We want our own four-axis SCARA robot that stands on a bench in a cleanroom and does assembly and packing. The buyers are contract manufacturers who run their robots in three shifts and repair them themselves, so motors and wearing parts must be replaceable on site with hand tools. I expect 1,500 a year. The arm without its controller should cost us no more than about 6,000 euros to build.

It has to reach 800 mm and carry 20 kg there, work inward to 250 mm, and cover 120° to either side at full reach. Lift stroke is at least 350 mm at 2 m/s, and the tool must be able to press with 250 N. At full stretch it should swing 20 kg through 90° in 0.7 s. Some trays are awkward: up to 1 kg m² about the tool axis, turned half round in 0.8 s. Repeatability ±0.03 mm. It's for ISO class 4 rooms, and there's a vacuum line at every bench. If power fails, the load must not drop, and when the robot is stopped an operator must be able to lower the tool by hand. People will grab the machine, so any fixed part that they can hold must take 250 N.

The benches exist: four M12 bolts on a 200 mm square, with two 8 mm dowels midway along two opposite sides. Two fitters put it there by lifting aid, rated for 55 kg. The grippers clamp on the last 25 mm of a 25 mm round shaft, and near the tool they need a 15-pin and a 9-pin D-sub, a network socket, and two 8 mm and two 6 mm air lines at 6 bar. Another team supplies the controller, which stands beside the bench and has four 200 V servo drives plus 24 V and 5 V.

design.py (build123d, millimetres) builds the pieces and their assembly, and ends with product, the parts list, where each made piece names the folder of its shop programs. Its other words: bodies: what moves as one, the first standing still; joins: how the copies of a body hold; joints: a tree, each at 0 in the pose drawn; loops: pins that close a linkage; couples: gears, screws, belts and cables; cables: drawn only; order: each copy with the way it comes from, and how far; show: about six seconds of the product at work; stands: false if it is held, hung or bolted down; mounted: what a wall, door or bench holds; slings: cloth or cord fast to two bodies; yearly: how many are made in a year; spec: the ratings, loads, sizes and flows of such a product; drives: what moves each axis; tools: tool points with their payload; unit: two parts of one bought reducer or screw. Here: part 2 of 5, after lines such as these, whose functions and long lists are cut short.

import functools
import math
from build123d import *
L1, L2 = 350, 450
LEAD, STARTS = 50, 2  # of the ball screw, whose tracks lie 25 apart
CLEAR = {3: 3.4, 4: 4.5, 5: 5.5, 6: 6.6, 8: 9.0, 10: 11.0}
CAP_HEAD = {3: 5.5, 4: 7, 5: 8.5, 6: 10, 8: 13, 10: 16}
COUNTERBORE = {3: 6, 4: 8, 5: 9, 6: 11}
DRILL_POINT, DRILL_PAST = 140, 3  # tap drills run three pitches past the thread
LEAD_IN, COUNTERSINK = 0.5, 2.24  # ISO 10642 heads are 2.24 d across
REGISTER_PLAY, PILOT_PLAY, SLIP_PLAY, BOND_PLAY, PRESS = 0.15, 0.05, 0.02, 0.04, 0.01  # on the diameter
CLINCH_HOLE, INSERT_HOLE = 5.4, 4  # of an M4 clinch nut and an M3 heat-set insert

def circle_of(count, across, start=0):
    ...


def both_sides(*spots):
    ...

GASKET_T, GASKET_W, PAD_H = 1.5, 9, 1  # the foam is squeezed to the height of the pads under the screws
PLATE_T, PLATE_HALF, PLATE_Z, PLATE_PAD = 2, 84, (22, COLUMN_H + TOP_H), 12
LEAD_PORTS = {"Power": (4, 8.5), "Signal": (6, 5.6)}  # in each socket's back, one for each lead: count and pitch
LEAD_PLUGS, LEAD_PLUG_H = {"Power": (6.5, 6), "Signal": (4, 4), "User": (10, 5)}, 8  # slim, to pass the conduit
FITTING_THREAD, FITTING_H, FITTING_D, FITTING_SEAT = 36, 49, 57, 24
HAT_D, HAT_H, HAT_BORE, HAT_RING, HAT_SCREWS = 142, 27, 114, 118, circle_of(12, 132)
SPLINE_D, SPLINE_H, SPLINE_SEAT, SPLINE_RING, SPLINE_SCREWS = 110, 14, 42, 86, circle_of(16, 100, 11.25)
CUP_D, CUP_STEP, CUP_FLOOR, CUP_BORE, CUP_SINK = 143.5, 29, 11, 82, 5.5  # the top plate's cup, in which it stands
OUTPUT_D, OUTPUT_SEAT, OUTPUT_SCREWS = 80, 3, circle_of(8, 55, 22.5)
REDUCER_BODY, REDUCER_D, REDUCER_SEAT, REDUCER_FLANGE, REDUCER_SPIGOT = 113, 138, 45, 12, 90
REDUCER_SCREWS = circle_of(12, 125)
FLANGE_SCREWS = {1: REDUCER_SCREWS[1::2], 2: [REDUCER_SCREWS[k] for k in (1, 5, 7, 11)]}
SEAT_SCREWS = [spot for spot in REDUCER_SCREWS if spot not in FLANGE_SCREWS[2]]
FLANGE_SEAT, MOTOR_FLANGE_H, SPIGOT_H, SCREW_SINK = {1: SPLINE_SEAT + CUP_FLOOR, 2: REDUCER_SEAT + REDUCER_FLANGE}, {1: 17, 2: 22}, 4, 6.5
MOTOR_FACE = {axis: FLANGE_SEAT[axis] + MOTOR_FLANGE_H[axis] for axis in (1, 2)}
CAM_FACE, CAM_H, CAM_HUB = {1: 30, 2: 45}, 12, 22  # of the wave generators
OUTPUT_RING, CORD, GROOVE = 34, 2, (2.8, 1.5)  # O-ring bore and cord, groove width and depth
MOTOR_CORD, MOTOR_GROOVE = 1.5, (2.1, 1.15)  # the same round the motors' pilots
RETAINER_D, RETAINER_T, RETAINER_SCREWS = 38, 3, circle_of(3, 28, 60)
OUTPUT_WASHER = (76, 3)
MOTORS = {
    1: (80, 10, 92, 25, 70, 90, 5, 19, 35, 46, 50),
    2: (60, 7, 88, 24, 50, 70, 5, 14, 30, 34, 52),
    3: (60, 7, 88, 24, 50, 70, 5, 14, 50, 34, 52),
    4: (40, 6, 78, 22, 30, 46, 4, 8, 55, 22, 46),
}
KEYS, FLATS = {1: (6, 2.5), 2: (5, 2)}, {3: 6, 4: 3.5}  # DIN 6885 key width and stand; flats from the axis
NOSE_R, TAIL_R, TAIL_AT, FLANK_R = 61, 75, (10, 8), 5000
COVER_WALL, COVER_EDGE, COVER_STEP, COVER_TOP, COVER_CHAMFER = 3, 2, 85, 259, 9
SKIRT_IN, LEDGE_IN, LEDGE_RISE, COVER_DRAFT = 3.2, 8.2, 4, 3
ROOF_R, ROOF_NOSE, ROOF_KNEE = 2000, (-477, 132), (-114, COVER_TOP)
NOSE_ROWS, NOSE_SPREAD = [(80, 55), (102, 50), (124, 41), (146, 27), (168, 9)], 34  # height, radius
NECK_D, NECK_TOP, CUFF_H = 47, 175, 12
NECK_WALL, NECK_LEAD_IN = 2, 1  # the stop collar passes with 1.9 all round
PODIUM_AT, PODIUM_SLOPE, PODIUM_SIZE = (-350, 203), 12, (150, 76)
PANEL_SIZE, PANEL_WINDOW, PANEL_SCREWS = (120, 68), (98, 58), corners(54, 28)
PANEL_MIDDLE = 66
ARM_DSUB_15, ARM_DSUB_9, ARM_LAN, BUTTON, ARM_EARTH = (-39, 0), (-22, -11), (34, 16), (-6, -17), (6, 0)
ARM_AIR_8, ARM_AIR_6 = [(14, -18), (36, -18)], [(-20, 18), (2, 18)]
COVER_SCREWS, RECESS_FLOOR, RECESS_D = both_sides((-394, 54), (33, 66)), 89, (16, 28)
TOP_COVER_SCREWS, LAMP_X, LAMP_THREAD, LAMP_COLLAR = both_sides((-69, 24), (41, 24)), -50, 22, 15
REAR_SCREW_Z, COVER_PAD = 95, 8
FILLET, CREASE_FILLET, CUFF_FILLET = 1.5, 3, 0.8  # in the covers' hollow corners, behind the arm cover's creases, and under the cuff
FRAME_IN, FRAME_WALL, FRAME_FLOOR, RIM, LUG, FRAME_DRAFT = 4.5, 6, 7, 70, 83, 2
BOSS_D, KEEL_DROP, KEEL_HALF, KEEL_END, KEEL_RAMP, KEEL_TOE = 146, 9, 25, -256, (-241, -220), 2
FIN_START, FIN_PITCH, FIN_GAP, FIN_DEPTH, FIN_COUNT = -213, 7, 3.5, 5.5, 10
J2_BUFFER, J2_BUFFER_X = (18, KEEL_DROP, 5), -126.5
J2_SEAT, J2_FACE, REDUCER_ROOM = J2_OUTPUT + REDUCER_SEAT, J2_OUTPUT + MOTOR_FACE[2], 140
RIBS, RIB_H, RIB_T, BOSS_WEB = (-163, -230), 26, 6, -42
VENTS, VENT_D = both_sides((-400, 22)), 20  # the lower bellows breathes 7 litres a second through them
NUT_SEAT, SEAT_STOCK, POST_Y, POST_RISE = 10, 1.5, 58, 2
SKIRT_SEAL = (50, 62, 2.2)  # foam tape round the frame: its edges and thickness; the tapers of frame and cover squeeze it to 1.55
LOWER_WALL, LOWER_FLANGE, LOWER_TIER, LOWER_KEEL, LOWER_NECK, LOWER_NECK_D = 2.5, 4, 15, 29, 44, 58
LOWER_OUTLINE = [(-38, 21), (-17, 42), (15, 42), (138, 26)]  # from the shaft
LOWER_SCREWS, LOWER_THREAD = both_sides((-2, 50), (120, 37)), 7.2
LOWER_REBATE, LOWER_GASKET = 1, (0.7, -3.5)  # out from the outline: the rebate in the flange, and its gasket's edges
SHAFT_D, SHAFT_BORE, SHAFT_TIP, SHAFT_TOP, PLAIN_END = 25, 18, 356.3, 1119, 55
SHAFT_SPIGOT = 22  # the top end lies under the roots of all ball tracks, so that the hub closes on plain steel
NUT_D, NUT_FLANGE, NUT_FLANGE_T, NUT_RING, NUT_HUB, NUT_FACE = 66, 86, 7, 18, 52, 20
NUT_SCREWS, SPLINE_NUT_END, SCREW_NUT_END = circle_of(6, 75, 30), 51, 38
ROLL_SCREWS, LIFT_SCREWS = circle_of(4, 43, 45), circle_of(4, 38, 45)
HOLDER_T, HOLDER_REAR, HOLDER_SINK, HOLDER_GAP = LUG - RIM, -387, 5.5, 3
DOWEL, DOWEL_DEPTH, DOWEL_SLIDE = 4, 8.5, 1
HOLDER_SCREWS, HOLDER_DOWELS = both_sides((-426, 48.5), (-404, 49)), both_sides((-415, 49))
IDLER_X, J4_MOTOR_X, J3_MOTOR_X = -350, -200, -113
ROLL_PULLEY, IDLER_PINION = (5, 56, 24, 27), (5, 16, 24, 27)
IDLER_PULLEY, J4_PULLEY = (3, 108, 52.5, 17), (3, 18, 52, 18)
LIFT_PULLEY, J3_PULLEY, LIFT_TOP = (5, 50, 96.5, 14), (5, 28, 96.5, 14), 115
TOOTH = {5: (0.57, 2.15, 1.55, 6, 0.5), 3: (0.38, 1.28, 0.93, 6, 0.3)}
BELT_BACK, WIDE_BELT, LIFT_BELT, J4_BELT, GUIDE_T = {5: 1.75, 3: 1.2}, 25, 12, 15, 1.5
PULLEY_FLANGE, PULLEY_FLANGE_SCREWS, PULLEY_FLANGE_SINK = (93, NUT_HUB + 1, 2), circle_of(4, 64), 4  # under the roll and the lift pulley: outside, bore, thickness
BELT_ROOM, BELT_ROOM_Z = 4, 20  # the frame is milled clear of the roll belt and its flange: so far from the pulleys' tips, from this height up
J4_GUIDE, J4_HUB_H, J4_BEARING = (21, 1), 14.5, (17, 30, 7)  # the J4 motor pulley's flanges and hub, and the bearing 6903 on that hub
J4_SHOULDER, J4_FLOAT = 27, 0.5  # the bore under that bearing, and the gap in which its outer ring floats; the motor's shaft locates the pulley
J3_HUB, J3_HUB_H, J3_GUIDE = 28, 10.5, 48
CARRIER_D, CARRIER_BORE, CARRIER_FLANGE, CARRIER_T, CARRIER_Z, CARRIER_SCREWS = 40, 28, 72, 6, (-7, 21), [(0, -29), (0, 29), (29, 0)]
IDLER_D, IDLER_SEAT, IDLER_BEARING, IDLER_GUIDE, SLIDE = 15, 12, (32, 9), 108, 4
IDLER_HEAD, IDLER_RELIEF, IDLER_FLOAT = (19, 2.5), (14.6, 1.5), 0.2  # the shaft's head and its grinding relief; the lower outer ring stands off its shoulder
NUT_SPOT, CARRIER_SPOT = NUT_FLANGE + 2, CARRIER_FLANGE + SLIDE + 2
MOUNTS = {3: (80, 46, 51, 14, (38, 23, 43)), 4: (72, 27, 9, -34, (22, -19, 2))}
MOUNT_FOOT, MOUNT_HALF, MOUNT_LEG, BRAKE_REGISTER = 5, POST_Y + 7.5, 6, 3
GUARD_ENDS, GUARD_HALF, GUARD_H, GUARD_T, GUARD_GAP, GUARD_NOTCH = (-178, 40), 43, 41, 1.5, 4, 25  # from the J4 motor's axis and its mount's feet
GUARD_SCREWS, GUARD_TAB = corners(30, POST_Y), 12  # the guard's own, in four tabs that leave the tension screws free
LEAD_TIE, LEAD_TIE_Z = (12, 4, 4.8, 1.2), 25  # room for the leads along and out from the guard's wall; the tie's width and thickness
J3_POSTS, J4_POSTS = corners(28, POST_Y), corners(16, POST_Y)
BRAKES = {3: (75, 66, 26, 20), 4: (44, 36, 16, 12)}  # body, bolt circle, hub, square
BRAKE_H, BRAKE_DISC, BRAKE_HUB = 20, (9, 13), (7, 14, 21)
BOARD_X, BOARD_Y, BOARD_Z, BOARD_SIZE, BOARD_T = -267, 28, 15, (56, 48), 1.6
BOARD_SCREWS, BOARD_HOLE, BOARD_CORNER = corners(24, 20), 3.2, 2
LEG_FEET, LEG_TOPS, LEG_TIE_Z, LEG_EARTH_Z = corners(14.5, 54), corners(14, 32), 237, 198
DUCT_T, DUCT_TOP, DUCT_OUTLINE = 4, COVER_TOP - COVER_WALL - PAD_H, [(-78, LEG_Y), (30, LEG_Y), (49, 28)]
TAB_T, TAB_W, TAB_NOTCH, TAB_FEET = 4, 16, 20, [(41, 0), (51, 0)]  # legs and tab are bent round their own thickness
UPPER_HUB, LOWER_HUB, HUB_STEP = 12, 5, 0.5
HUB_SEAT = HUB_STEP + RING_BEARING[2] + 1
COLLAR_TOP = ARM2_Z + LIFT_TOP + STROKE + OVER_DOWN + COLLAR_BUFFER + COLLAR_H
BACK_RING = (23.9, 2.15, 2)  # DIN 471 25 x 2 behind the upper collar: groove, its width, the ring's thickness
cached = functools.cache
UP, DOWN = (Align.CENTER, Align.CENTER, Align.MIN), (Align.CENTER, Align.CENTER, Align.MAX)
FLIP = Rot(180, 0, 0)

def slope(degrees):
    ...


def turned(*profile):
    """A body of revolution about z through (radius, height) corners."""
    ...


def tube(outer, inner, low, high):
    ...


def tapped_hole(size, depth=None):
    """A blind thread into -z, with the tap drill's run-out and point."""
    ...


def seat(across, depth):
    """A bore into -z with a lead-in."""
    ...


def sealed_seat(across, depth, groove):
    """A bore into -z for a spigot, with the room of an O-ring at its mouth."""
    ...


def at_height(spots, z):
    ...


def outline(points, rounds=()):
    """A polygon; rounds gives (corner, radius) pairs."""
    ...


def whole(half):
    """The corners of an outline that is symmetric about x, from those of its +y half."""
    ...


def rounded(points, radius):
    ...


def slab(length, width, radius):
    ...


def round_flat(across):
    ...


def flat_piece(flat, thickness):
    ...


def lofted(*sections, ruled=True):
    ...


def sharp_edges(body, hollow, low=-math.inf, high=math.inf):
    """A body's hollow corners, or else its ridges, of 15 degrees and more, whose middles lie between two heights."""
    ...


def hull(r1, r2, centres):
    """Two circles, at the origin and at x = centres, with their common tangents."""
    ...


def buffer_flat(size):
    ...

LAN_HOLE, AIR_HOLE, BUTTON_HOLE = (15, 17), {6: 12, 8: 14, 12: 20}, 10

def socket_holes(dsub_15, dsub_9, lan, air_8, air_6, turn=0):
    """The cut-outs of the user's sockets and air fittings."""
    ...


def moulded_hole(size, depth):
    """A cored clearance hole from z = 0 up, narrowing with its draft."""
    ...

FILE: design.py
# ================================================================ second arm: covers
def crossing(a, ra, b, rb):
    """Where two circles meet, on the right of the line from a to b."""
    d = math.dist(a, b)
    along = (ra * ra - rb * rb + d * d) / (2 * d)
    off, u = math.sqrt(ra * ra - along * along), ((b[0] - a[0]) / d, (b[1] - a[1]) / d)
    return a[0] + along * u[0] + off * u[1], a[1] + along * u[1] - off * u[0]


FLANK_AT = crossing((-L2, 0), FLANK_R - NOSE_R, TAIL_AT, FLANK_R - TAIL_R)
ROOF_AT = crossing(ROOF_NOSE, ROOF_R, ROOF_KNEE, ROOF_R)
PODIUM = Pos(PODIUM_AT[0], 0, PODIUM_AT[1]) * Rot(0, -PODIUM_SLOPE, 0)
PANEL = PODIUM * Pos(PANEL_MIDDLE, 0)


def plan(inset, z):
    """The second arm's outline at height z, so far inside the cover's lower edge."""
    flank, tail = FLANK_R - inset, TAIL_R - inset
    on_flank = lambda p: Vector(FLANK_AT) + (Vector(p) - Vector(FLANK_AT)).normalized() * flank
    a, b, c = on_flank((-L2, 0)), on_flank(TAIL_AT), Vector(TAIL_AT[0] + tail, TAIL_AT[1])
    other = lambda p: Vector(p.X, -p.Y)
    with BuildSketch(Plane.XY.offset(z)) as sketch:
        with BuildLine():
            ThreePointArc(other(a), (-L2 - NOSE_R + inset, 0), a)
            RadiusArc(a, b, flank)
            RadiusArc(b, c, tail)
            Line(c, other(c))
            RadiusArc(other(c), other(b), tail)
            RadiusArc(other(b), other(a), flank)
        make_face()
    return sketch.sketch


def wall_inset(z):
    """How far the cover's upper wall has leant in at height z."""
    return LEDGE_IN + (z - COVER_STEP - LEDGE_RISE) * slope(COVER_DRAFT)


def roof(wall):
    """The sloping top with its two chamfers."""
    sections = []
    for x in range(-530, 111, 160):
        z = ROOF_AT[1] + math.sqrt((ROOF_R - wall) ** 2 - (x - ROOF_AT[0]) ** 2)
        flank = FLANK_AT[1] + math.sqrt(FLANK_R**2 - (x - FLANK_AT[0]) ** 2)
        top = flank - wall_inset(z + wall - COVER_CHAMFER) - COVER_CHAMFER - wall * slope(22.5)
        sections.append(Plane.YZ.offset(x) * outline([(-top - 60, -20), (top + 60, -20), (top + 60, z - 60), (top, z), (-top, z), (-top - 60, z - 60)]))
    return lofted(*sections, ruled=False)


def nose(wall):
    """What lies outside the dome round the shaft, which runs out in a facet on each side."""
    spread = math.radians(NOSE_SPREAD)
    sections = []
    for z, radius in NOSE_ROWS:
        r = radius - wall * (1 + (z - NOSE_ROWS[0][0]) / 250)
        a, b = (-L2 - r * math.sin(spread), r * math.cos(spread)), (150, r / math.cos(spread) + (150 + L2) * math.tan(spread))
        with BuildSketch(Plane.XY.offset(z)) as section:
            with BuildLine():
                ThreePointArc((a[0], -a[1]), (-L2 - r, 0), a)
                Polyline(a, b, (b[0], -b[1]), (a[0], -a[1]))
            make_face()
        sections.append(section.sketch)
    with BuildPart() as outside:
        with Locations((-L2 - 20, 0, NOSE_ROWS[0][0] + 10)):
            Box(220, 200, NOSE_ROWS[-1][0] - NOSE_ROWS[0][0] - 10, align=UP)
        add(lofted(*sections, ruled=False), mode=Mode.SUBTRACT)
    return outside.part


def recess(x, y, wall=0.0):
    """The groove down to a cover screw."""
    top, floor = COVER_TOP + 5, RECESS_FLOOR - wall
    rows = [Pos(x, y, floor + (top - floor) * k / 2) * Rot(0, 0, math.copysign(90, y)) * round_flat(RECESS_D[0] + (RECESS_D[1] - RECESS_D[0]) * k / 2 + 2 * wall) for k in range(3)]
    with BuildPart() as groove:
        loft(rows)
        if not wall:
            fillet(groove.edges().sort_by(Axis.Z)[0], FILLET)
    return groove.part


def podium(wall):
    """The user panel's seat on the roof."""
    length, width = PODIUM_SIZE
    with BuildPart() as stand:
        loft([PODIUM * Pos((length - front + wall / 2) / 2, 0, z - wall) * slab(length + front - wall / 2, width + side - 2 * wall, 5 - wall) for z, front, side in ((-30, 19, 8), (0, 0, 0))])
        if wall:
            fillet(stand.faces().sort_by(Axis.Z)[-1].edges(), FILLET)
    return stand.part


@cached
def cover_body(wall=0.0):
    """The cover as one solid, or with wall the room in it."""
    top, step, chamfer_z = COVER_TOP - wall, COVER_STEP - wall / 2, COVER_TOP - COVER_CHAMFER - wall * slope(22.5)
    edge = wall_inset(chamfer_z) + wall
    levels = [(wall, COVER_EDGE), (SKIRT_IN + wall, step), (wall_inset(step + LEDGE_RISE) + wall, step + LEDGE_RISE), (edge, chamfer_z), (edge + top - chamfer_z, top)]
    neck, bore, cuff, mouth = NECK_D / 2, NECK_D / 2 - NECK_WALL - 0.1, NECK_TOP - CUFF_H, NECK_TOP - NECK_LEAD_IN
    spout = [(bore + 0.3, cuff), (bore, mouth)] if wall else [(neck + 1, cuff), (neck + 0.1, cuff), (neck - 0.1, NECK_TOP), (bore + 0.8 * NECK_LEAD_IN, NECK_TOP), (bore, mouth)]
    with BuildPart() as cover:
        add(lofted(*[plan(inset, z) for inset, z in levels]))
        add(roof(wall), mode=Mode.INTERSECT)
        add(nose(wall), mode=Mode.SUBTRACT)
        if wall:
            fillet(sharp_edges(cover.part, hollow=False, low=RIM), CREASE_FILLET)
        add(podium(wall))
        with Locations((-L2, 0)):
            add(turned((0, 120), (neck + 5.5 - wall, 120), *spout, (0, mouth)))
        if not wall:
            fillet(sharp_edges(cover.part, hollow=True, low=cuff - 1, high=cuff + 1), CUFF_FILLET)
            fillet([edge for edge in sharp_edges(cover.part, hollow=True) if abs(edge.center().Z - mouth) > 0.1], FILLET)
        for x, y in COVER_SCREWS:
            add(recess(x, y, wall), mode=Mode.SUBTRACT)
        if wall:
            fillet([edge for edge in sharp_edges(cover.part, hollow=False, low=RIM) if abs(edge.center().Z - mouth) > 0.1], FILLET)
            with Locations(at_height(COVER_SCREWS, LUG)):
                Cone(4.4, 4.8, RECESS_FLOOR - LUG, align=UP, mode=Mode.SUBTRACT)
            with Locations(at_height(TOP_COVER_SCREWS, DUCT_TOP)):
                Cone(COVER_PAD / 2 - 0.2, COVER_PAD / 2, PAD_H, align=UP, mode=Mode.SUBTRACT)
    return cover.part


def cover_openings():
    """Windows and holes that the mould's core forms."""
    length, width = PANEL_WINDOW
    with BuildPart() as openings:
        with BuildSketch(Plane.XY.offset(COVER_TOP - COVER_WALL - 1)):
            add(Rot(0, 0, 180) * hull(FITTING_D / 2 + 2.5, 17, -LAMP_X))
        extrude(amount=COVER_WALL + 1, taper=3)
        add(lofted(*[Pos(0, 0, z) * PANEL * slab(length + more, width + more, 3 + more / 2) for z, more in ((-COVER_WALL - 1, 0.6), (0, 0))]))
        with Locations(at_height(TOP_COVER_SCREWS, DUCT_TOP)):
            add(moulded_hole(4, COVER_WALL + PAD_H))
        with Locations(at_height(COVER_SCREWS, LUG)):
            add(moulded_hole(4, RECESS_FLOOR - LUG))
    return openings.part


REAR_SCREW = Pos(TAIL_AT[0] + TAIL_R - wall_inset(REAR_SCREW_Z), 0, REAR_SCREW_Z) * Rot(0, 90 - COVER_DRAFT, 0)


def make_arm_cover():
    with BuildPart() as cover:
        add(cover_body())
        add(cover_body(COVER_WALL), mode=Mode.SUBTRACT)
        add(cover_openings(), mode=Mode.SUBTRACT)
        with Locations([PANEL * Pos(x, y) for x, y in PANEL_SCREWS]):
            Hole(INSERT_HOLE / 2, COVER_WALL + 1)
        with Locations(REAR_SCREW):
            Hole(CLEAR[4] / 2, COVER_WALL + 1)
    return cover.part


def lower_cover_body(wall=0.0):
    """Origin: the shaft's axis on the frame's underside; z points down. With wall: the room in it."""
    tier = rounded(whole(LOWER_OUTLINE), 12)
    keel, neck, rear = LOWER_KEEL - wall, LOWER_NECK_D / 2 - wall, LOWER_OUTLINE[-1][0]
    with BuildPart() as cover:
        extrude(offset(tier, -wall, mode=Mode.PRIVATE) if wall else tier, amount=LOWER_TIER - wall, taper=3, dir=(0, 0, 1))
        with BuildPart():
            extrude(hull(35 - wall, 20 - wall, rear - 25), amount=keel, taper=3)
            with BuildSketch(Plane.XZ):
                Polygon((-50, 0), (rear, 0), (rear, LOWER_TIER - wall - 1), (40, keel), (-50, keel), align=None)
            extrude(amount=50, both=True, mode=Mode.INTERSECT)
        add(turned((0, 0), (neck + 0.5, 0), (neck - 0.05, LOWER_NECK), (0, LOWER_NECK)))
        if wall:
            extrude(offset(tier, LOWER_REBATE, mode=Mode.PRIVATE), amount=PAD_H, taper=3, dir=(0, 0, 1))
        else:
            with BuildSketch():
                add(offset(tier, 3, mode=Mode.PRIVATE))
                for x, y in LOWER_SCREWS:
                    with Locations((x, y - math.copysign(5, y))):
                        SlotCenterToCenter(10, 12, rotation=90)
            extrude(amount=LOWER_FLANGE, taper=3)
        fillet(sharp_edges(cover.part, hollow=not wall, low=2 * PAD_H, high=LOWER_NECK - 1), FILLET)
    return cover.part


def make_lower_cover():
    with BuildPart() as cover:
        add(lower_cover_body())
        add(lower_cover_body(LOWER_WALL), mode=Mode.SUBTRACT)
        with Locations(LOWER_SCREWS):
            add(moulded_hole(4, LOWER_FLANGE), mode=Mode.SUBTRACT)
    return cover.part


def lower_gasket_flat():
    tier = rounded(whole(LOWER_OUTLINE), 12)
    with BuildSketch() as flat:
        add(offset(tier, LOWER_GASKET[0], mode=Mode.PRIVATE))
        add(offset(tier, LOWER_GASKET[1], mode=Mode.PRIVATE), mode=Mode.SUBTRACT)
    return flat.sketch


def make_lower_gasket():
    return flat_piece(lower_gasket_flat(), GASKET_T)


def user_panel_flat():
    with BuildSketch() as flat:
        RectangleRounded(*PANEL_SIZE, 4)
        add(socket_holes(ARM_DSUB_15, ARM_DSUB_9, ARM_LAN, ARM_AIR_8, ARM_AIR_6, 90), mode=Mode.SUBTRACT)
        for spots, across in ((PANEL_SCREWS, CLEAR[3]), ([ARM_EARTH], CLEAR[4]), ([BUTTON], BUTTON_HOLE + 0.3)):
            with Locations(spots):
                Circle(across / 2, mode=Mode.SUBTRACT)
    return flat.sketch


def make_user_panel():
    with BuildPart() as panel:
        extrude(user_panel_flat(), amount=PLATE_T)
    return panel.part


# ================================================================ second arm: frame
def frame_inset(z):
    return FRAME_IN + z * SKIRT_IN / (COVER_STEP - COVER_EDGE)


def post(x, y, radius, top):
    """A boss that stands on the frame's floor and leans on its wall."""
    with BuildPart() as boss:
        with BuildSketch(Plane.XY.offset(top)):
            with Locations((x, y + math.copysign(10, y))):
                SlotCenterToCenter(20, 2 * radius, rotation=90)
        extrude(amount=top, taper=-FRAME_DRAFT, dir=(0, 0, -1))
    return boss.part


def board_spots():
    return [(BOARD_X + x, side * BOARD_Y + y) for side in (-1, 1) for x, y in BOARD_SCREWS]


def frame_posts():
    return [(J3_MOTOR_X + x, y) for x, y in J3_POSTS] + [(J4_MOTOR_X + x, y) for x, y in J4_POSTS]


def frame_casting(stock=0.0):
    """The frame before its seats are cut; stock lies on the posts and the board bosses."""
    lean, wall_top = slope(FRAME_DRAFT), RIM - POST_RISE
    inner = lambda z: plan(frame_inset(RIM) + FRAME_WALL + (RIM - z) * lean, z)
    with BuildPart() as room:
        add(lofted(inner(FRAME_FLOOR), inner(wall_top)))
        fillet(room.edges().group_by(Axis.Z)[0], 3)
        with Locations((0, 0, wall_top)):
            Box(3 * L2, 200, 40, align=UP)
        with BuildSketch(Plane.XY.offset(J2_SEAT + SEAT_STOCK)):
            Circle(BOSS_D / 2 + 1)
            with Locations((BOSS_WEB, 0)):
                Rectangle(BOSS_D, 2 * BOSS_D, align=(Align.MIN, Align.CENTER))
        extrude(amount=J2_SEAT + SEAT_STOCK, taper=-FRAME_DRAFT, dir=(0, 0, -1), mode=Mode.SUBTRACT)
        with BuildSketch():
            with Locations(((IDLER_X - L2) / 2 - 20, 0)):
                Rectangle(L2 + IDLER_X + 124, 160)
        extrude(amount=NUT_SEAT + SEAT_STOCK, taper=10, mode=Mode.SUBTRACT)
        with BuildSketch():
            with Locations([(x, 0) for x in RIBS]):
                Rectangle(RIB_T + 2, 200)
        extrude(amount=RIB_H, taper=FRAME_DRAFT + 1, mode=Mode.SUBTRACT)
        with Locations(board_spots()):
            add(turned((0, 0), (5, 0), (5 - (BOARD_Z + stock) / 10, BOARD_Z + stock), (0, BOARD_Z + stock)), mode=Mode.SUBTRACT)
        for spots, radius, top in ((frame_posts(), 6, RIM), (HOLDER_SCREWS + HOLDER_DOWELS, 5.7, RIM), (COVER_SCREWS[2:], 7, LUG)):
            for x, y in spots:
                add(post(x, y, radius - stock * lean, top + stock), mode=Mode.SUBTRACT)
    with BuildPart() as frame:
        add(lofted(plan(frame_inset(0), 0), plan(frame_inset(LUG + 5), LUG + 5)))
        add(room.part, mode=Mode.SUBTRACT)
        add(turned((0, 0), (BOSS_D / 2 + 0.5, 0), (BOSS_D / 2, -KEEL_DROP), (0, -KEEL_DROP)))
        with BuildPart():
            with BuildSketch(Plane.XZ):
                Polygon((0, 0), (KEEL_END, 0), (KEEL_END + KEEL_TOE / 2, -KEEL_TOE), (KEEL_RAMP[0], -KEEL_TOE), (KEEL_RAMP[1], -KEEL_DROP), (0, -KEEL_DROP), align=None)
            extrude(amount=KEEL_HALF + 1, both=True)
            with BuildSketch(Plane.YZ):
                Polygon((-KEEL_HALF - 0.3, 0), (KEEL_HALF + 0.3, 0), (KEEL_HALF - 0.1, -KEEL_DROP), (0.1 - KEEL_HALF, -KEEL_DROP), align=None)
            extrude(amount=KEEL_END, dir=(1, 0, 0), mode=Mode.INTERSECT)
            with BuildSketch(Plane.XZ):
                with Locations([(FIN_START + k * FIN_PITCH, FIN_DEPTH / 2 - KEEL_DROP) for k in range(FIN_COUNT)]):
                    Trapezoid(FIN_GAP + 0.5, FIN_DEPTH, 85)
            extrude(amount=KEEL_HALF + 1, both=True, mode=Mode.SUBTRACT)
    return frame.part


def buffer_pockets():
    """Notches in the keel's sides, open outward."""
    with BuildSketch() as pockets:
        with Locations(both_sides((J2_BUFFER_X, KEEL_HALF))):
            RectangleRounded(J2_BUFFER[0] + 6, 2 * J2_BUFFER[2], 2.5)
    return pockets.sketch


def belt_room(less=0.0):
    """Round the roll belt. Origin: the shaft's axis."""
    return hull(tip_radius(ROLL_PULLEY) + BELT_ROOM - less, tip_radius(IDLER_PINION) + BELT_ROOM - less, L2 + IDLER_X)


def make_skirt_seal():
    low, high, thick = SKIRT_SEAL
    with BuildPart() as tape:
        add(lofted(*[plan(frame_inset(z) - thick, z) for z in (low, high)]))
        add(lofted(*[plan(frame_inset(z), z) for z in (low - 1, high + 1)]), mode=Mode.SUBTRACT)
    return tape.part


def make_arm_frame():
    with BuildPart() as frame:
        add(frame_casting())
        with Locations((0, 0, J2_SEAT)):
            Cylinder(REDUCER_ROOM / 2, LUG, align=UP, mode=Mode.SUBTRACT)
            add(seat(REDUCER_BODY, J2_SEAT + KEEL_DROP), mode=Mode.SUBTRACT)
            with Locations(REDUCER_SCREWS):
                add(tapped_hole(6), mode=Mode.SUBTRACT)
        with Locations((REDUCER_ROOM / 2, 0, J2_FACE - 1)):
            Box(30, TAB_NOTCH, 10, align=UP, mode=Mode.SUBTRACT)
        with Locations((-L2, 0, NUT_SEAT)):
            Cylinder(NUT_SPOT / 2, 5, align=UP, mode=Mode.SUBTRACT)
            add(seat(NUT_D, NUT_SEAT), mode=Mode.SUBTRACT)
            with Locations(NUT_SCREWS):
                Hole(5 / 2, NUT_SEAT)
        with Locations((IDLER_X, 0, NUT_SEAT)):
            Cylinder(CARRIER_SPOT / 2, 5, align=UP, mode=Mode.SUBTRACT)
            Hole((CARRIER_D + SLIDE) / 2, NUT_SEAT)
            with Locations(CARRIER_SCREWS):
                Hole(5 / 2, NUT_SEAT)
        extrude(Pos(-L2, 0, BELT_ROOM_Z) * belt_room(), amount=LUG, dir=(0, 0, 1), mode=Mode.SUBTRACT)
        with Locations(VENTS):
            Hole(VENT_D / 2, NUT_SEAT + SEAT_STOCK + 1)
        with Locations(at_height(frame_posts() + HOLDER_SCREWS, RIM)):
            add(tapped_hole(5), mode=Mode.SUBTRACT)
        with Locations(at_height(HOLDER_DOWELS, RIM)):
            add(dowel_hole(), mode=Mode.SUBTRACT)
        with Locations(at_height(COVER_SCREWS[2:], LUG)):
            add(tapped_hole(4), mode=Mode.SUBTRACT)
        with Locations(at_height(board_spots(), BOARD_Z)):
            add(tapped_hole(3), mode=Mode.SUBTRACT)
        with Locations([Pos(x - L2, y) * FLIP for x, y in LOWER_SCREWS]):
            add(tapped_hole(4, LOWER_THREAD), mode=Mode.SUBTRACT)
        extrude(Plane.XY.offset(-KEEL_DROP) * buffer_pockets(), amount=J2_BUFFER[1], dir=(0, 0, 1), mode=Mode.SUBTRACT)
    return frame.part


def dowel_hole():
    """Reamed H7 in a drilled hole, into -z."""
    r, core, end = DOWEL / 2, DOWEL / 2 - 0.1, DOWEL_DEPTH + 1.5
    return turned((0, 0), (r, 0), (r, -DOWEL_DEPTH), (core, -DOWEL_DEPTH), (core, -end), (0, -end - core / slope(DRILL_POINT / 2)))


def make_j2_buffer():
    return flat_piece(buffer_flat(J2_BUFFER), J2_BUFFER[2])


# ================================================================ shoulder and elbow drives
def motor_screws(axis):
    return circle_of(4, MOTORS[axis][5], 45)


def deck_screws():
    return LEG_FEET + TAB_FEET


def motor_flange(axis):
    """Origin: its seat, on the top plate or the elbow's reducer. The elbow's flange also carries the duct legs and the cover tab."""
    r, h, spigot = REDUCER_D / 2, MOTOR_FLANGE_H[axis], (CUP_BORE - PILOT_PLAY) / 2
    with BuildPart() as flange:
        add(turned((0, 0), (r - LEAD_IN, 0), (r, LEAD_IN), (r, h - LEAD_IN), (r - LEAD_IN, h), (0, h)))
        if axis == 1:
            add(turned((0, 0), (spigot, 0), (spigot, LEAD_IN - SPIGOT_H), (spigot - LEAD_IN, -SPIGOT_H), (0, -SPIGOT_H)))
        else:
            with Locations(FLIP):
                add(sealed_seat(REDUCER_SPIGOT, SPIGOT_H + 1, GROOVE), mode=Mode.SUBTRACT)
        with Locations((0, 0, h)):
            add(sealed_seat(MOTORS[axis][4], h + SPIGOT_H, MOTOR_GROOVE), mode=Mode.SUBTRACT)
            with Locations(FLANGE_SCREWS[axis]):
                CounterBoreHole(CLEAR[6] / 2, COUNTERBORE[6] / 2, SCREW_SINK)
            with Locations(motor_screws(axis)):
                add(tapped_hole(5), mode=Mode.SUBTRACT)
            if axis == 2:
                with Locations(SEAT_SCREWS):
                    Hole(COUNTERBORE[6] / 2)  # over the heads of the reducer's own screws
                with Locations(deck_screws()):
                    add(tapped_hole(4), mode=Mode.SUBTRACT)
    return flange.part


def make_j1_motor_flange():
    return motor_flange(1)


def make_j2_motor_flange():
    return motor_flange(2)


def retainer_flat():
    with BuildSketch() as flat:
        Circle(RETAINER_D / 2)
        Circle(CLEAR[5] / 2, mode=Mode.SUBTRACT)
        with Locations(RETAINER_SCREWS):
            Circle(CLEAR[3] / 2, mode=Mode.SUBTRACT)
    return flat.sketch


def make_retainer():
    with BuildPart() as plate:
        extrude(retainer_flat(), amount=RETAINER_T)
    return plate.part


def output_washer_flat():
    with BuildSketch() as flat:
        Circle(OUTPUT_WASHER[0] / 2)
        Circle(15, mode=Mode.SUBTRACT)
        with Locations(OUTPUT_SCREWS):
            Circle(CLEAR[10] / 2, mode=Mode.SUBTRACT)
    return flat.sketch


def make_output_washer():
    with BuildPart() as plate:
        extrude(output_washer_flat(), amount=OUTPUT_WASHER[1])
    return plate.part


HAT_THREAD = 12


def make_hat_spline():
    """The shoulder's circular spline, on the inner ring of the cross roller bearing."""
    r, ring, joint = SPLINE_D / 2 - 0.015, HAT_BORE / 2 - 0.03, SPLINE_SEAT - SPLINE_H
    with BuildPart() as spline:
        add(turned((41, 6), (ring, 6), (ring, 11), (61, 11), (61, 20), (ring, 20), (ring, joint), (r, joint), (r, SPLINE_SEAT - 0.5), (r - 0.5, SPLINE_SEAT), (40.1, SPLINE_SEAT), (40.1, joint), (41, joint)))
        with Locations(at_height(SPLINE_SCREWS, SPLINE_SEAT)):
            CounterBoreHole(5 / 2, CLEAR[5] / 2, SPLINE_H, SPLINE_H + HAT_THREAD)
    return spline.part


def make_hat_flexspline():
    """The shoulder's flexspline, whose brim is joined to the outer ring of the cross roller bearing and its lip seal."""
    r, bore = HAT_D / 2 - 0.015, HAT_BORE / 2
    with BuildPart() as hat:
        add(turned((bore, 0), (r - 0.5, 0), (r, 0.5), (r, HAT_H), (bore, HAT_H), (bore, 20.03), (61.03, 20.03), (61.03, 10.97), (bore, 10.97), (bore, 3.8), (40, 3.8), (40, SPLINE_SEAT), (39.2, SPLINE_SEAT), (39.2, 3), (bore, 3)))
        with Locations(HAT_SCREWS):
            Hole(5 / 2, HAT_THREAD)
    return hat.part


def make_circular_spline():
    """The elbow unit's housing, with the outer ring of its cross roller bearing and its lip seal."""
    body, back = REDUCER_BODY / 2 - 0.015, REDUCER_SEAT + REDUCER_FLANGE
    spigot = REDUCER_SPIGOT / 2 - 0.015
    with BuildPart() as housing:
        add(turned((40.03, 6), (body - 0.5, 6), (body - 0.5, 29), (body, 30), (body, REDUCER_SEAT), (REDUCER_D / 2, REDUCER_SEAT), (REDUCER_D / 2, back), (spigot, back), (spigot, back + SPIGOT_H - 0.5),
                   (spigot - 0.5, back + SPIGOT_H), (40.1, back + SPIGOT_H), (40.1, 42), (43, 42), (43, 24), (40.03, 24), (40.03, 20.03), (46.03, 20.03), (46.03, 10.97), (40.03, 10.97)))
        with Locations(at_height(REDUCER_SCREWS, back)):
            Hole(CLEAR[6] / 2, REDUCER_FLANGE + 1)
    return housing.part


def make_flexspline():
    """The cup, joined to the output flange and the inner ring of the cross roller bearing."""
    r = OUTPUT_D / 2 - 0.015
    with BuildPart() as cup:
        add(turned((13, 0), (r - 0.5, 0), (r, 0.5), (r, 11), (46, 11), (46, 20), (r, 20), (r, 58), (39.2, 58), (39.2, 26), (13, 26)))
        with Locations(OUTPUT_SCREWS):
            Hole(10 / 2, 16)
    return cup.part

def shaft_end(axis):
    return MOTOR_FACE[axis] - MOTORS[axis][8]


def wave_generator(axis):
    """Origin: the unit's output face. The cam in its thin bearing, keyed to the motor's shaft."""
    bore, end, (key, stand) = MOTORS[axis][7] / 2, shaft_end(axis), KEYS[axis]
    low, high = CAM_FACE[axis], CAM_FACE[axis] + CAM_H
    with BuildPart() as cam:
        add(turned((bore, end), (22, end), (22, low), (39.15, low), (39.15, high), (17.5, high), (17.5, end + CAM_HUB), (bore, end + CAM_HUB)))
        with Locations((0, 0, end)):
            Box(bore + stand + 0.3, key, CAM_HUB, align=(Align.MIN, Align.CENTER, Align.MIN), mode=Mode.SUBTRACT)
            with Locations(RETAINER_SCREWS):
                Cylinder(3 / 2, 8, align=UP, mode=Mode.SUBTRACT)
    return cam.part


SOCKET_H, PLUG_H = 5, 12


def socket_places(axis):
    """Power and encoder socket on a motor's +x side."""
    side, _, body, encoder = MOTORS[axis][:4]
    return [Pos(x, 0, z) * Rot(0, 90, 0) for x, z in ((side / 2, body - 11), (side / 2 - 2, body + encoder / 2))]


def keyed(length, width):
    return outline([(-length / 2, -width / 2), (length / 2, -width / 2), (length / 2, width / 2 - 2), (length / 2 - 2, width / 2), (-length / 2, width / 2)])


def plug_room(length, width):
    """The keyed hollow of a socket, with a window for the plug's latch."""
    with BuildPart() as room:
        extrude(Plane.XY.offset(1) * keyed(length + 0.1, width + 0.1), amount=SOCKET_H, dir=(0, 0, 1))
        with Locations((0, -width / 2, 1.5)):
            Box(min(4, length / 2) + 0.4, 6, 2.05, align=UP)
    return room.part


def socket(length, width):
    with BuildPart() as boss:
        Box(length + 4, width + 4, SOCKET_H, align=UP)
        add(plug_room(length, width), mode=Mode.SUBTRACT)
    return boss.part


def plug(length, width, rim=2, height=PLUG_H):
    with BuildPart() as body:
        extrude(Plane.XY.offset(1.1) * keyed(length, width), amount=SOCKET_H, dir=(0, 0, 1))
        extrude(Plane.XY.offset(SOCKET_H) * slab(length + 2 * rim, width + 2 * rim, rim), amount=height)
        with BuildSketch(Plane.YZ):
            Polygon((-width / 2, 1.6), (-width / 2, 3.5), (-width / 2 - 0.45, 3.5), align=None)
        extrude(amount=min(2, length / 4), both=True)
    return body.part


def lead_plug(kind):
    return plug(*LEAD_PLUGS[kind], 0.7, LEAD_PLUG_H)


def back_port(depth, x=0.0):
    """The place of a lead's plug in the back of a socket that is so deep."""
    return Pos(x, 0, SOCKET_H - depth) * FLIP


def lead_ports(name):
    count, pitch = LEAD_PORTS[name]
    return [back_port(SOCKET_BACK, ((count - 1) / 2 - k) * pitch) for k in range(count)]


def motor_stator(axis):
    """Origin: the mounting face; the shaft points to -z."""
    side, flange, body, _, pilot, circle, screw, shaft, _, rotor, stack = MOTORS[axis]
    cut = side - (circle / 2 - CAP_HEAD[screw] / 2 - 1) * math.sqrt(2)
    with BuildPart() as case:
        extrude(slab(side, side, 4), amount=flange)
        extrude(outline(whole([(-side / 2, side / 2 - cut), (cut - side / 2, side / 2), (side / 2 - cut, side / 2), (side / 2, side / 2 - cut)])), amount=body, dir=(0, 0, 1))
        Cylinder(pilot / 2 - 0.015, 3, align=DOWN)
        Hole(shaft / 2 + 0.02)
        with Locations((0, 0, 18)):
            Cylinder(rotor / 2 + 0.5, stack + 0.1, align=UP, mode=Mode.SUBTRACT)
        with Locations(motor_screws(axis)):
            Hole(CLEAR[screw] / 2)
        with Locations(socket_places(axis)[0]):
            add(socket(8, 12))
    return case.part


def motor_encoder(axis):
    side, _, body, length = MOTORS[axis][:4]
    with BuildPart() as cap:
        with Locations((0, 0, body)):
            Cylinder(side / 2 - 2, length, align=UP)
        chamfer(cap.edges().group_by(Axis.Z)[-1], 2)
        with Locations((0, 0, body)):
            Cylinder(side / 2 - 5, length - 6, align=UP, mode=Mode.SUBTRACT)
        with Locations(socket_places(axis)[1]):
            Box(12, 12, 2, align=DOWN)
        with Locations(socket_places(axis)[1]):
            add(socket(8, 8))
    return cap.part


def motor_rotor(axis):
    """Shaft, magnet stack and code disc."""
    side, _, body, _, _, _, _, shaft, length, rotor, stack = MOTORS[axis]
    r, disc = shaft / 2 - 0.005, side / 2 - 8
    with BuildPart() as core:
        add(turned((0, -length), (r - 0.5, -length), (r, 0.5 - length), (r, 18.05), (rotor / 2, 18.05), (rotor / 2, 18.05 + stack), (r, 18.05 + stack), (r, body + 8), (disc, body + 8), (disc, body + 10), (0, body + 10)))
        if axis in KEYS:
            with Locations((0, 0, 2 - length)):
                Box(shaft / 2 + KEYS[axis][1], KEYS[axis][0] - 0.02, 14, align=(Align.MIN, Align.CENTER, Align.MIN))
            with Locations((0, 0, -length)):
                Cylinder(5 / 2, 12, align=UP, mode=Mode.SUBTRACT)
        else:
            with Locations([Rot(0, 0, turn) * Pos(FLATS[axis], 0, -length) for turn in (0, 90)]):
                Box(5, shaft, length - 5, align=(Align.MIN, Align.CENTER, Align.MIN), mode=Mode.SUBTRACT)
    return core.part


# ================================================================ lift and roll drives
def pitch_radius(pulley):
    return pulley[0] * pulley[1] / (2 * math.pi)


def tip_radius(pulley):
    return round(2 * (pitch_radius(pulley) - TOOTH[pulley[0]][0]), 1) / 2


@cached
def teeth(pulley):
    """Round roots, flared flanks and rounded tips."""
    (_, depth, root, flare, tip), r = TOOTH[pulley[0]], tip_radius(pulley)
    groove = hull(root, root + depth * math.sin(math.radians(flare)), depth)
    with BuildSketch() as sketch:
        Circle(r)
        with PolarLocations(r - depth + root, pulley[1]):
            add(groove, mode=Mode.SUBTRACT)
        fillet([v for v in sketch.vertices() if abs(math.hypot(v.X, v.Y) - r) < 0.001], tip)
    return sketch.sketch


ROLL_WEB = (NUT_SEAT + NUT_FACE - ROLL_PULLEY[2], 8, 54, 32)  # recess for the nut, web, upper recess, bore
LIFT_RECESS, LIFT_H, LIFT_BOSS, LIFT_BORE, LIFT_SINK = LUG + NUT_FACE - LIFT_PULLEY[2], LIFT_TOP - LIFT_PULLEY[2], 52, 26.5, 4.5
IDLER_HOLES, IDLER_HOLE, IDLER_KEY, IDLER_KEYWAY = circle_of(6, 58, 30), 20, (4, 10), 7.8
SET_SCREW_Z = {3: -(J3_HUB_H + GUIDE_T) / 2, 4: -(J4_HUB_H + J4_GUIDE[1] + J4_BEARING[2]) / 2}


def make_roll_pulley():
    recess, web, upper, bore = ROLL_WEB
    with BuildPart() as pulley:
        extrude(teeth(ROLL_PULLEY), amount=ROLL_PULLEY[3], dir=(0, 0, 1))
        Hole(bore / 2)
        with Locations(FLIP):
            add(seat(NUT_HUB, recess), mode=Mode.SUBTRACT)
        with Locations((0, 0, ROLL_PULLEY[3])):
            add(seat(upper, ROLL_PULLEY[3] - recess - web), mode=Mode.SUBTRACT)
        with Locations(ROLL_SCREWS):
            Hole(CLEAR[5] / 2)
        with Locations(at_height(PULLEY_FLANGE_SCREWS, ROLL_PULLEY[3])):
            CounterBoreHole(CLEAR[3] / 2, COUNTERBORE[3] / 2, PULLEY_FLANGE_SINK)
    return pulley.part


def make_lift_pulley():
    """It hangs over the screw nut's hub; the upper stop collar lands on its boss."""
    with BuildPart() as pulley:
        extrude(teeth(LIFT_PULLEY), amount=LIFT_PULLEY[3], dir=(0, 0, 1))
        Cylinder(LIFT_BOSS / 2, LIFT_H, align=UP)
        Hole(LIFT_BORE / 2)
        with Locations(FLIP):
            add(seat(NUT_HUB, LIFT_RECESS), mode=Mode.SUBTRACT)
        with Locations(at_height(LIFT_SCREWS, LIFT_H)):
            CounterBoreHole(CLEAR[4] / 2, COUNTERBORE[4] / 2, LIFT_SINK)
        with Locations(at_height(PULLEY_FLANGE_SCREWS, LIFT_PULLEY[3])):
            CounterBoreHole(CLEAR[3] / 2, COUNTERBORE[3] / 2, PULLEY_FLANGE_SINK)
    return pulley.part


def pulley_flange_flat():
    with BuildSketch() as flat:
        Circle(PULLEY_FLANGE[0] / 2)
        Circle(PULLEY_FLANGE[1] / 2, mode=Mode.SUBTRACT)
    return flat.sketch


def make_pulley_flange():
    """It carries the lower edge of the roll or the lift belt; its screws come down through the pulley."""
    with BuildPart() as flange:
        extrude(pulley_flange_flat(), amount=PULLEY_FLANGE[2])
        with Locations(PULLEY_FLANGE_SCREWS):
            Hole(3 / 2)
    return flange.part


def set_screw_places(radius, z):
    """Two set screws at right angles; z of each place points outward."""
    return [Rot(0, 0, turn) * Pos(radius, 0, z) * Rot(0, 90, 0) for turn in (0, 90)]


def through_seat(across, low, high):
    """A bore with a lead-in at each end."""
    r = across / 2
    return turned((0, low), (r + LEAD_IN, low), (r, low + LEAD_IN), (r, high - LEAD_IN), (r + LEAD_IN, high), (0, high))


def make_j3_motor_pulley():
    with BuildPart() as pulley:
        extrude(teeth(J3_PULLEY), amount=J3_PULLEY[3], dir=(0, 0, 1))
        with Locations((0, 0, -GUIDE_T), (0, 0, J3_PULLEY[3])):
            Cylinder(J3_GUIDE / 2, GUIDE_T, align=UP)
        Cylinder(J3_HUB / 2, J3_HUB_H, align=DOWN)
        add(through_seat(MOTORS[3][7], -J3_HUB_H, J3_PULLEY[3] + GUIDE_T), mode=Mode.SUBTRACT)
        with Locations(set_screw_places(0, SET_SCREW_Z[3])):
            Cylinder(5 / 2, J3_HUB, align=UP, mode=Mode.SUBTRACT)
    return pulley.part


def make_j4_motor_pulley():
    """Its hub runs in a bearing in the mount, which takes two thirds of the belt's pull off the motor's shaft."""
    (guide, t), hub = J4_GUIDE, (J4_BEARING[0] + PRESS) / 2
    with BuildPart() as pulley:
        extrude(teeth(J4_PULLEY), amount=J4_PULLEY[3], dir=(0, 0, 1))
        with Locations((0, 0, -t), (0, 0, J4_PULLEY[3])):
            Cylinder(guide / 2, t, align=UP)
        add(turned((0, -t), (hub, -t), (hub, LEAD_IN - J4_HUB_H), (hub - LEAD_IN, -J4_HUB_H), (0, -J4_HUB_H)))
        add(through_seat(MOTORS[4][7], -J4_HUB_H, J4_PULLEY[3] + t), mode=Mode.SUBTRACT)
        with Locations(set_screw_places(0, SET_SCREW_Z[4])):
            Cylinder(4 / 2, guide, align=UP, mode=Mode.SUBTRACT)
    return pulley.part


def keyed_pulley(size):
    with BuildPart() as pulley:
        extrude(teeth(size), amount=size[3], dir=(0, 0, 1))
        add(through_seat(IDLER_SEAT, 0, size[3]), mode=Mode.SUBTRACT)
        Box(IDLER_KEYWAY, IDLER_KEY[0], size[3], align=(Align.MIN, Align.CENTER, Align.MIN), mode=Mode.SUBTRACT)  # DIN 6885
    return pulley.part


def make_idler_pulley():
    with BuildPart() as pulley:
        add(keyed_pulley(IDLER_PULLEY))
        with Locations(IDLER_HOLES):
            Hole(IDLER_HOLE / 2)
    return pulley.part


def idler_guide_flat():
    with BuildSketch() as flat:
        Circle(IDLER_GUIDE / 2)
        Circle(IDLER_SEAT / 2 + 0.15, mode=Mode.SUBTRACT)
        with Locations(IDLER_HOLES):
            Circle(IDLER_HOLE / 2, mode=Mode.SUBTRACT)
    return flat.sketch


def make_idler_pulley_flange():
    with BuildPart() as plate:
        extrude(idler_guide_flat(), amount=GUIDE_T)
    return plate.part


PINION_RING = (32, 20, IDLER_PINION[2] - CARRIER_Z[1], IDLER_D + 0.1)  # disc, hub, height, bore


def make_pinion_flange():
    disc, hub, h, bore = PINION_RING
    with BuildPart() as ring:
        add(turned((bore / 2, 0), (hub / 2, 0), (hub / 2, h - GUIDE_T), (disc / 2, h - GUIDE_T), (disc / 2, h), (bore / 2, h)))
    return ring.part


# The idler shaft's heights, from its pinion's lower face
IDLER_SHOULDER, JOURNAL_END = CARRIER_Z[0] + 1 - IDLER_PINION[2], -0.5
IDLER_LOW = IDLER_SHOULDER - IDLER_HEAD[1]
IDLER_HIGH = IDLER_PULLEY[2] + IDLER_PULLEY[3] + 1 - IDLER_PINION[2]
IDLER_KEYS = [(IDLER_PINION[3] / 2, 20), (IDLER_PULLEY[2] + IDLER_PULLEY[3] / 2 - IDLER_PINION[2], IDLER_KEY[1])]  # middle and length, for pinion and pulley
JOURNAL = IDLER_D + PRESS  # m5
IDLER_SPACER = (IDLER_HEAD[0], IDLER_D + 0.1, CARRIER_Z[1] - CARRIER_Z[0] - 1 - 2 * IDLER_BEARING[1])  # outside, bore, length
KEYSEAT, KEYSEAT_W = 2.5, IDLER_KEY[0] - 2 * PRESS  # DIN 6885, P9


def key_shape(length, width, height):
    with BuildPart() as key:
        with BuildSketch(Plane.YZ):
            SlotOverall(length, width, rotation=90)
        extrude(amount=height)
    return key.part


def make_idler_shaft():
    """It goes in from below; the screw in its top draws both inner rings, the spacer and the pulleys against its head."""
    h, j, s = IDLER_HEAD[0] / 2, JOURNAL / 2, (IDLER_SEAT - SLIP_PLAY) / 2
    with BuildPart() as shaft:
        add(turned((0, IDLER_LOW), (h - LEAD_IN, IDLER_LOW), (h, IDLER_LOW + LEAD_IN), (h, IDLER_SHOULDER), (j, IDLER_SHOULDER), (j, JOURNAL_END - LEAD_IN), (j - LEAD_IN, JOURNAL_END),
                   (s, JOURNAL_END), (s, IDLER_HIGH - LEAD_IN), (s - LEAD_IN, IDLER_HIGH), (0, IDLER_HIGH)))
        add(tube(2 * IDLER_D, IDLER_RELIEF[0], IDLER_SHOULDER, IDLER_SHOULDER + IDLER_RELIEF[1]), mode=Mode.SUBTRACT)
        for z, length in IDLER_KEYS:
            with Locations((IDLER_SEAT / 2 - KEYSEAT, 0, z)):
                add(key_shape(length, KEYSEAT_W, 4), mode=Mode.SUBTRACT)
        with Locations((0, 0, IDLER_HIGH)):
            add(tapped_hole(5), mode=Mode.SUBTRACT)
    return shaft.part


def make_idler_spacer():
    outside, bore, length = IDLER_SPACER
    with BuildPart() as spacer:
        Cylinder(outside / 2, length, align=UP)
        add(through_seat(bore, 0, length), mode=Mode.SUBTRACT)
    return spacer.part


def make_idler_carrier():
    """Origin: the flange's seat on the frame."""
    low, high = (z - NUT_SEAT for z in CARRIER_Z)
    body, (outer, width) = CARRIER_D / 2, IDLER_BEARING
    with BuildPart() as carrier:
        add(turned((CARRIER_BORE / 2, low), (body, low), (body, 0), (CARRIER_FLANGE / 2, 0), (CARRIER_FLANGE / 2, CARRIER_T), (body, CARRIER_T), (body, high), (CARRIER_BORE / 2, high)))
        for place, depth in ((Pos(0, 0, high), width), (Pos(0, 0, low) * FLIP, width + 1 + IDLER_FLOAT)):
            with Locations(place):
                add(seat(outer - PRESS, depth), mode=Mode.SUBTRACT)
        with BuildSketch():
            with Locations(CARRIER_SCREWS):
                SlotCenterToCenter(SLIDE, CLEAR[5])
        extrude(amount=CARRIER_T, mode=Mode.SUBTRACT)
    return carrier.part


def holder_outline():
    """Origin: the shaft's axis."""
    r, rear = NOSE_R - 8.5, HOLDER_REAR + L2
    with BuildSketch() as sketch:
        add(Pos(rear + 20, 0) * Rot(0, 0, 180) * hull(r + 9, r, rear + 20))
        with Locations((rear, 0)):
            Rectangle(100, 160, align=(Align.MIN, Align.CENTER), mode=Mode.SUBTRACT)
        fillet(sketch.vertices().group_by(Axis.X)[-1], 3)
        with Locations((L2 + IDLER_X, 0)):
            Circle(IDLER_GUIDE / 2 + HOLDER_GAP, mode=Mode.SUBTRACT)
    return sketch.sketch


def from_shaft(spots):
    return [(x + L2, y) for x, y in spots]


def dowel_slot():
    """The second dowel only clocks the holder."""
    with BuildSketch() as slot:
        with Locations(from_shaft(HOLDER_DOWELS)[1]):
            SlotCenterToCenter(DOWEL_SLIDE, DOWEL + SLIP_PLAY, rotation=90)
    return slot.sketch


def make_nut_holder():
    with BuildPart() as holder:
        extrude(holder_outline(), amount=HOLDER_T, dir=(0, 0, 1))
        with Locations((0, 0, HOLDER_T)):
            add(seat(NUT_D, HOLDER_T), mode=Mode.SUBTRACT)
            with Locations(from_shaft(HOLDER_SCREWS)):
                CounterBoreHole(CLEAR[5] / 2, COUNTERBORE[5] / 2, HOLDER_SINK)
        for spots, across in ((NUT_SCREWS, 5), (from_shaft(COVER_SCREWS[:2]), 4)):
            with Locations(spots):
                Hole(across / 2)
        with Locations(Pos(*from_shaft(HOLDER_DOWELS)[0]) * FLIP):
            add(dowel_hole(), mode=Mode.SUBTRACT)
        extrude(dowel_slot(), amount=DOWEL_DEPTH, dir=(0, 0, 1), mode=Mode.SUBTRACT)
    return holder.part


POSTS = {3: J3_POSTS, 4: J4_POSTS}


def brake_screws(axis):
    return circle_of(3, BRAKES[axis][1])


def mount_section(axis, stock=0.0):
    """The extrusion: a box through which the belt runs, on two feet. Stock lies on the motor's face and under the feet."""
    _, half, face, brake, (window, sill, lintel) = MOUNTS[axis]
    under, top, toe = brake - BRAKE_REGISTER, face + stock, (MOUNT_HALF, -stock)
    if axis == 3:
        side = [(half - MOUNT_LEG, under), (half - MOUNT_LEG, -stock), toe, (MOUNT_HALF, MOUNT_FOOT), (half, MOUNT_FOOT), (half, top)]
    else:
        side = [(half, under), (half, 0), *[(POST_Y - 10, 0), (POST_Y - 10 + stock, -stock)] * bool(stock), toe, (MOUNT_HALF, MOUNT_FOOT), (half, MOUNT_FOOT), (half, top)]
    with BuildSketch() as section:
        add(outline(side + [(-y, z) for y, z in reversed(side)], [((way * y, z), 2) for y, z in side for way in (-1, 1) if (z == under) or (y == half and 0 <= z < face)]))
        with Locations((0, (sill + lintel) / 2)):
            RectangleRounded(2 * window, lintel - sill, 2, mode=Mode.SUBTRACT)
    return section.sketch


def mount_slots(axis):
    with BuildSketch() as slots:
        with Locations(POSTS[axis]):
            SlotCenterToCenter(SLIDE, CLEAR[5])
    return slots.sketch


def motor_mount(axis):
    """Origin: the motor's axis, on the frame's posts. The motor's bore also seats the J4 pulley's bearing, and the feet lead their heat into the frame."""
    length, _, face, brake, (_, sill, lintel) = MOUNTS[axis]
    with BuildPart() as mount:
        extrude(Plane.YZ * mount_section(axis), amount=length / 2, both=True)
        extrude(mount_slots(axis), amount=MOUNT_FOOT, dir=(0, 0, 1), mode=Mode.SUBTRACT)
        with Locations((0, 0, face)):
            add(seat(MOTORS[axis][4], face - (brake if axis == 3 else sill)), mode=Mode.SUBTRACT)
            with Locations(motor_screws(axis)):
                Hole(MOTORS[axis][6] / 2, face - lintel + 1)
        with Locations(Pos(0, 0, brake - BRAKE_REGISTER) * FLIP):
            add(seat(BRAKES[axis][0], BRAKE_REGISTER), mode=Mode.SUBTRACT)
        if axis == 3:
            with Locations(at_height(brake_screws(axis), brake)):
                Hole(3 / 2, sill - brake + 1)
        else:
            with Locations(on(Location(), brake_screws(axis), brake, FLIP)):
                add(tapped_hole(3), mode=Mode.SUBTRACT)
            with Locations((0, 0, sill)):
                add(seat(J4_BEARING[1], J4_BEARING[2] + J4_FLOAT), mode=Mode.SUBTRACT)
                Hole(J4_SHOULDER / 2, sill - brake)
            with Locations(GUARD_SCREWS):
                Hole(3 / 2, MOUNT_FOOT)
    return mount.part


def make_j3_motor_mount():
    return motor_mount(3)


def make_j4_motor_mount():
    return motor_mount(4)


GUARD_TIE_X, GUARD_TABS = BOARD_X - J4_MOTOR_X, [x for x, _ in GUARD_SCREWS[::2]]
TIE_SLOTS, TIE_SLOT = [GUARD_TIE_X + side * (LEAD_TIE[0] / 2 + 1) for side in (-1, 1)], (2, LEAD_TIE[2] + 1.2)


def make_belt_guard():
    """A hood over the lift belt; the panel's leads lie on it, and the boards' leads are tied to its walls. Origin: the J4 motor's axis, on its mount's feet."""
    t, (front, rear) = GUARD_T, GUARD_ENDS
    side = [(GUARD_HALF - t, GUARD_H - t), (GUARD_HALF - t, 0), (MOUNT_HALF, 0), (MOUNT_HALF, t), (GUARD_HALF, t), (GUARD_HALF, GUARD_H)]
    bends = [((way * side[k][0], side[k][1]), radius) for k, radius in ((0, t), (1, 2 * t), (4, t), (5, 2 * t)) for way in (-1, 1)]
    with BuildPart() as guard:
        extrude(Plane.YZ.offset(front) * outline(side + [(-y, z) for y, z in reversed(side)], bends), amount=rear - front, dir=(1, 0, 0))
        with BuildSketch():
            Rectangle(-2 * front, 2 * MOUNT_HALF)
            with Locations([(x, 0) for x in GUARD_TABS]):
                Rectangle(GUARD_TAB, 2 * MOUNT_HALF, mode=Mode.SUBTRACT)
        extrude(amount=GUARD_GAP, mode=Mode.SUBTRACT)
        with BuildSketch():
            with Locations((rear - GUARD_NOTCH, 0)):
                RectangleRounded(2 * rear, 2 * GUARD_NOTCH, 4)
            with Locations(GUARD_SCREWS):
                Circle(CLEAR[3] / 2)
        extrude(amount=GUARD_H, mode=Mode.SUBTRACT)
        with Locations([(x, 0, LEAD_TIE_Z) for x in TIE_SLOTS]):
            Box(TIE_SLOT[0], 2 * MOUNT_HALF, TIE_SLOT[1], mode=Mode.SUBTRACT)
    return guard.part


def brake_body(axis):
    """Spring-applied brake: coil, armature and end plate round the disc."""
    body, circle, hub, square = BRAKES[axis]
    with BuildPart() as brake:
        add(tube(body - PILOT_PLAY, max(hub, square * math.sqrt(2)) + 2, 0, BRAKE_H))
        add(tube(circle - 6, 1, BRAKE_DISC[0] - 0.05, BRAKE_DISC[1] + 0.05), mode=Mode.SUBTRACT)
        with Locations(brake_screws(axis)):
            Hole(CLEAR[3] / 2)
    return brake.part


def brake_disc(axis):
    _, circle, _, square = BRAKES[axis]
    with BuildPart() as disc:
        with BuildSketch(Plane.XY.offset(BRAKE_DISC[0])):
            Circle(circle / 2 - 3.5)
            Rectangle(square + 0.06, square + 0.06, mode=Mode.SUBTRACT)
        extrude(amount=BRAKE_DISC[1] - BRAKE_DISC[0])
    return disc.part


HUB_SCREW_Z = (BRAKE_HUB[1] + BRAKE_HUB[2]) / 2


def brake_hub(axis):
    _, _, hub, square = BRAKES[axis]
    with BuildPart() as body:
        extrude(Plane.XY.offset(BRAKE_HUB[0]) * slab(square, square, 1), amount=BRAKE_HUB[1] - BRAKE_HUB[0])
        add(tube(hub, 1, BRAKE_HUB[1], BRAKE_HUB[2]))
        Hole(MOTORS[axis][7] / 2)
        with Locations(set_screw_places(0, HUB_SCREW_Z)):
            Cylinder(3 / 2, hub, align=UP, mode=Mode.SUBTRACT)
    return body.part


def belt(first, second, centres, width):
    """The back of a toothed belt, lying on the tips of its two pulleys."""
    back = BELT_BACK[first[0]]  # its teeth are left off
    with BuildPart() as band:
        extrude(hull(tip_radius(first) + back, tip_radius(second) + back, centres), amount=width, dir=(0, 0, 1))
        extrude(hull(tip_radius(first), tip_radius(second), centres), amount=width, dir=(0, 0, 1), mode=Mode.SUBTRACT)
    return band.part


# ================================================================ ball screw spline, stops and bellows
SPLINE_TRACKS = circle_of(4, SHAFT_D + 0.8, 45)


def helical_track():
    """One turn of one of the screw's ball tracks, right-handed."""
    r = SHAFT_D / 2 + 0.6
    with BuildPart() as track:
        with BuildSketch(Plane.XZ):
            with Locations((r, 0)):
                Circle(1.9)
        sweep(path=Edge.make_helix(LEAD, LEAD, r), is_frenet=True)
    return track.part


def make_spline_shaft():
    """Origin: the tip, 25 h7, with the flat for the tool's clamp. All ball tracks run out at the shoulder of the plain top end, over which the nuts go on."""
    r, top, length = SHAFT_D / 2 - 0.005, SHAFT_SPIGOT / 2 - 0.005, SHAFT_TOP - SHAFT_TIP
    shoulder = length - UPPER_HUB - HUB_SEAT
    with BuildPart() as shaft:
        add(turned((SHAFT_BORE / 2, 0), (r - 0.5, 0), (r, 0.5), (r, shoulder), (top, shoulder), (top, length - 0.5), (top - 0.5, length), (SHAFT_BORE / 2, length)))
        with Locations(at_height(SPLINE_TRACKS, PLAIN_END)):
            Cylinder(1.6, length, align=UP, mode=Mode.SUBTRACT)
        with Locations([Pos(0, 0, PLAIN_END + k * LEAD) * Rot(0, 0, 360 * start / STARTS) for k in range(math.ceil((shoulder - PLAIN_END) / LEAD)) for start in range(STARTS)]):
            add(helical_track(), mode=Mode.SUBTRACT)
        add(tube(2 * SHAFT_D, BACK_RING[0], COLLAR_TOP - SHAFT_TIP, COLLAR_TOP - SHAFT_TIP + BACK_RING[1]), mode=Mode.SUBTRACT)
        with Locations((-r, 0, 15)):
            Box(2, 20, 10, mode=Mode.SUBTRACT)
    return shaft.part


def make_nut_bearing():
    """The flanged outer ring in which each nut turns. Origin: the flange's seat."""
    r, inner = NUT_D / 2 - 0.015, NUT_HUB / 2 + 0.03
    with BuildPart() as ring:
        add(turned((inner, -NUT_RING), (r - 0.5, -NUT_RING), (r, 0.5 - NUT_RING), (r, 0), (NUT_FLANGE / 2, 0), (NUT_FLANGE / 2, NUT_FLANGE_T), (inner, NUT_FLANGE_T), (inner, 2.03), (29.03, 2.03), (29.03, -13.03), (inner, -13.03)))
        with Locations(NUT_SCREWS):
            Hole(CLEAR[5] / 2)
    return ring.part


def nut(nose, end, spots, size):
    r, bore = NUT_HUB / 2 - 0.015, SHAFT_D / 2 + 0.02
    with BuildPart() as body:
        add(turned((bore, -end), (nose / 2, -end), (nose / 2, -NUT_RING), (r, -NUT_RING), (r, -13), (29, -13), (29, 2), (r, 2), (r, NUT_FACE), (bore, NUT_FACE)))
        with Locations(at_height(spots, NUT_FACE)):
            Hole(size / 2, 11)
    return body.part


def make_spline_nut():
    with BuildPart() as body:
        add(nut(40, SPLINE_NUT_END, ROLL_SCREWS, 5))
        with Locations(at_height(SPLINE_TRACKS, 5 - SPLINE_NUT_END)):
            Cylinder(1.57, 55, align=UP)  # the rows of balls
    return body.part


def make_screw_nut():
    return nut(47, SCREW_NUT_END, LIFT_SCREWS, 4)


def make_back_ring():
    """Retaining ring with its two eyes."""
    groove, _, thick = BACK_RING
    with BuildPart() as ring:
        with BuildSketch():
            with Locations((0.6, 0)):
                Circle(groove / 2 + 2.8)
            with Locations(both_sides((-15, 3.6))):
                Circle(2.8)
                Circle(1, mode=Mode.SUBTRACT)
            Circle(groove / 2, mode=Mode.SUBTRACT)
            Rectangle(groove, 2, align=(Align.MAX, Align.CENTER), mode=Mode.SUBTRACT)
        extrude(amount=thick)
    return ring.part
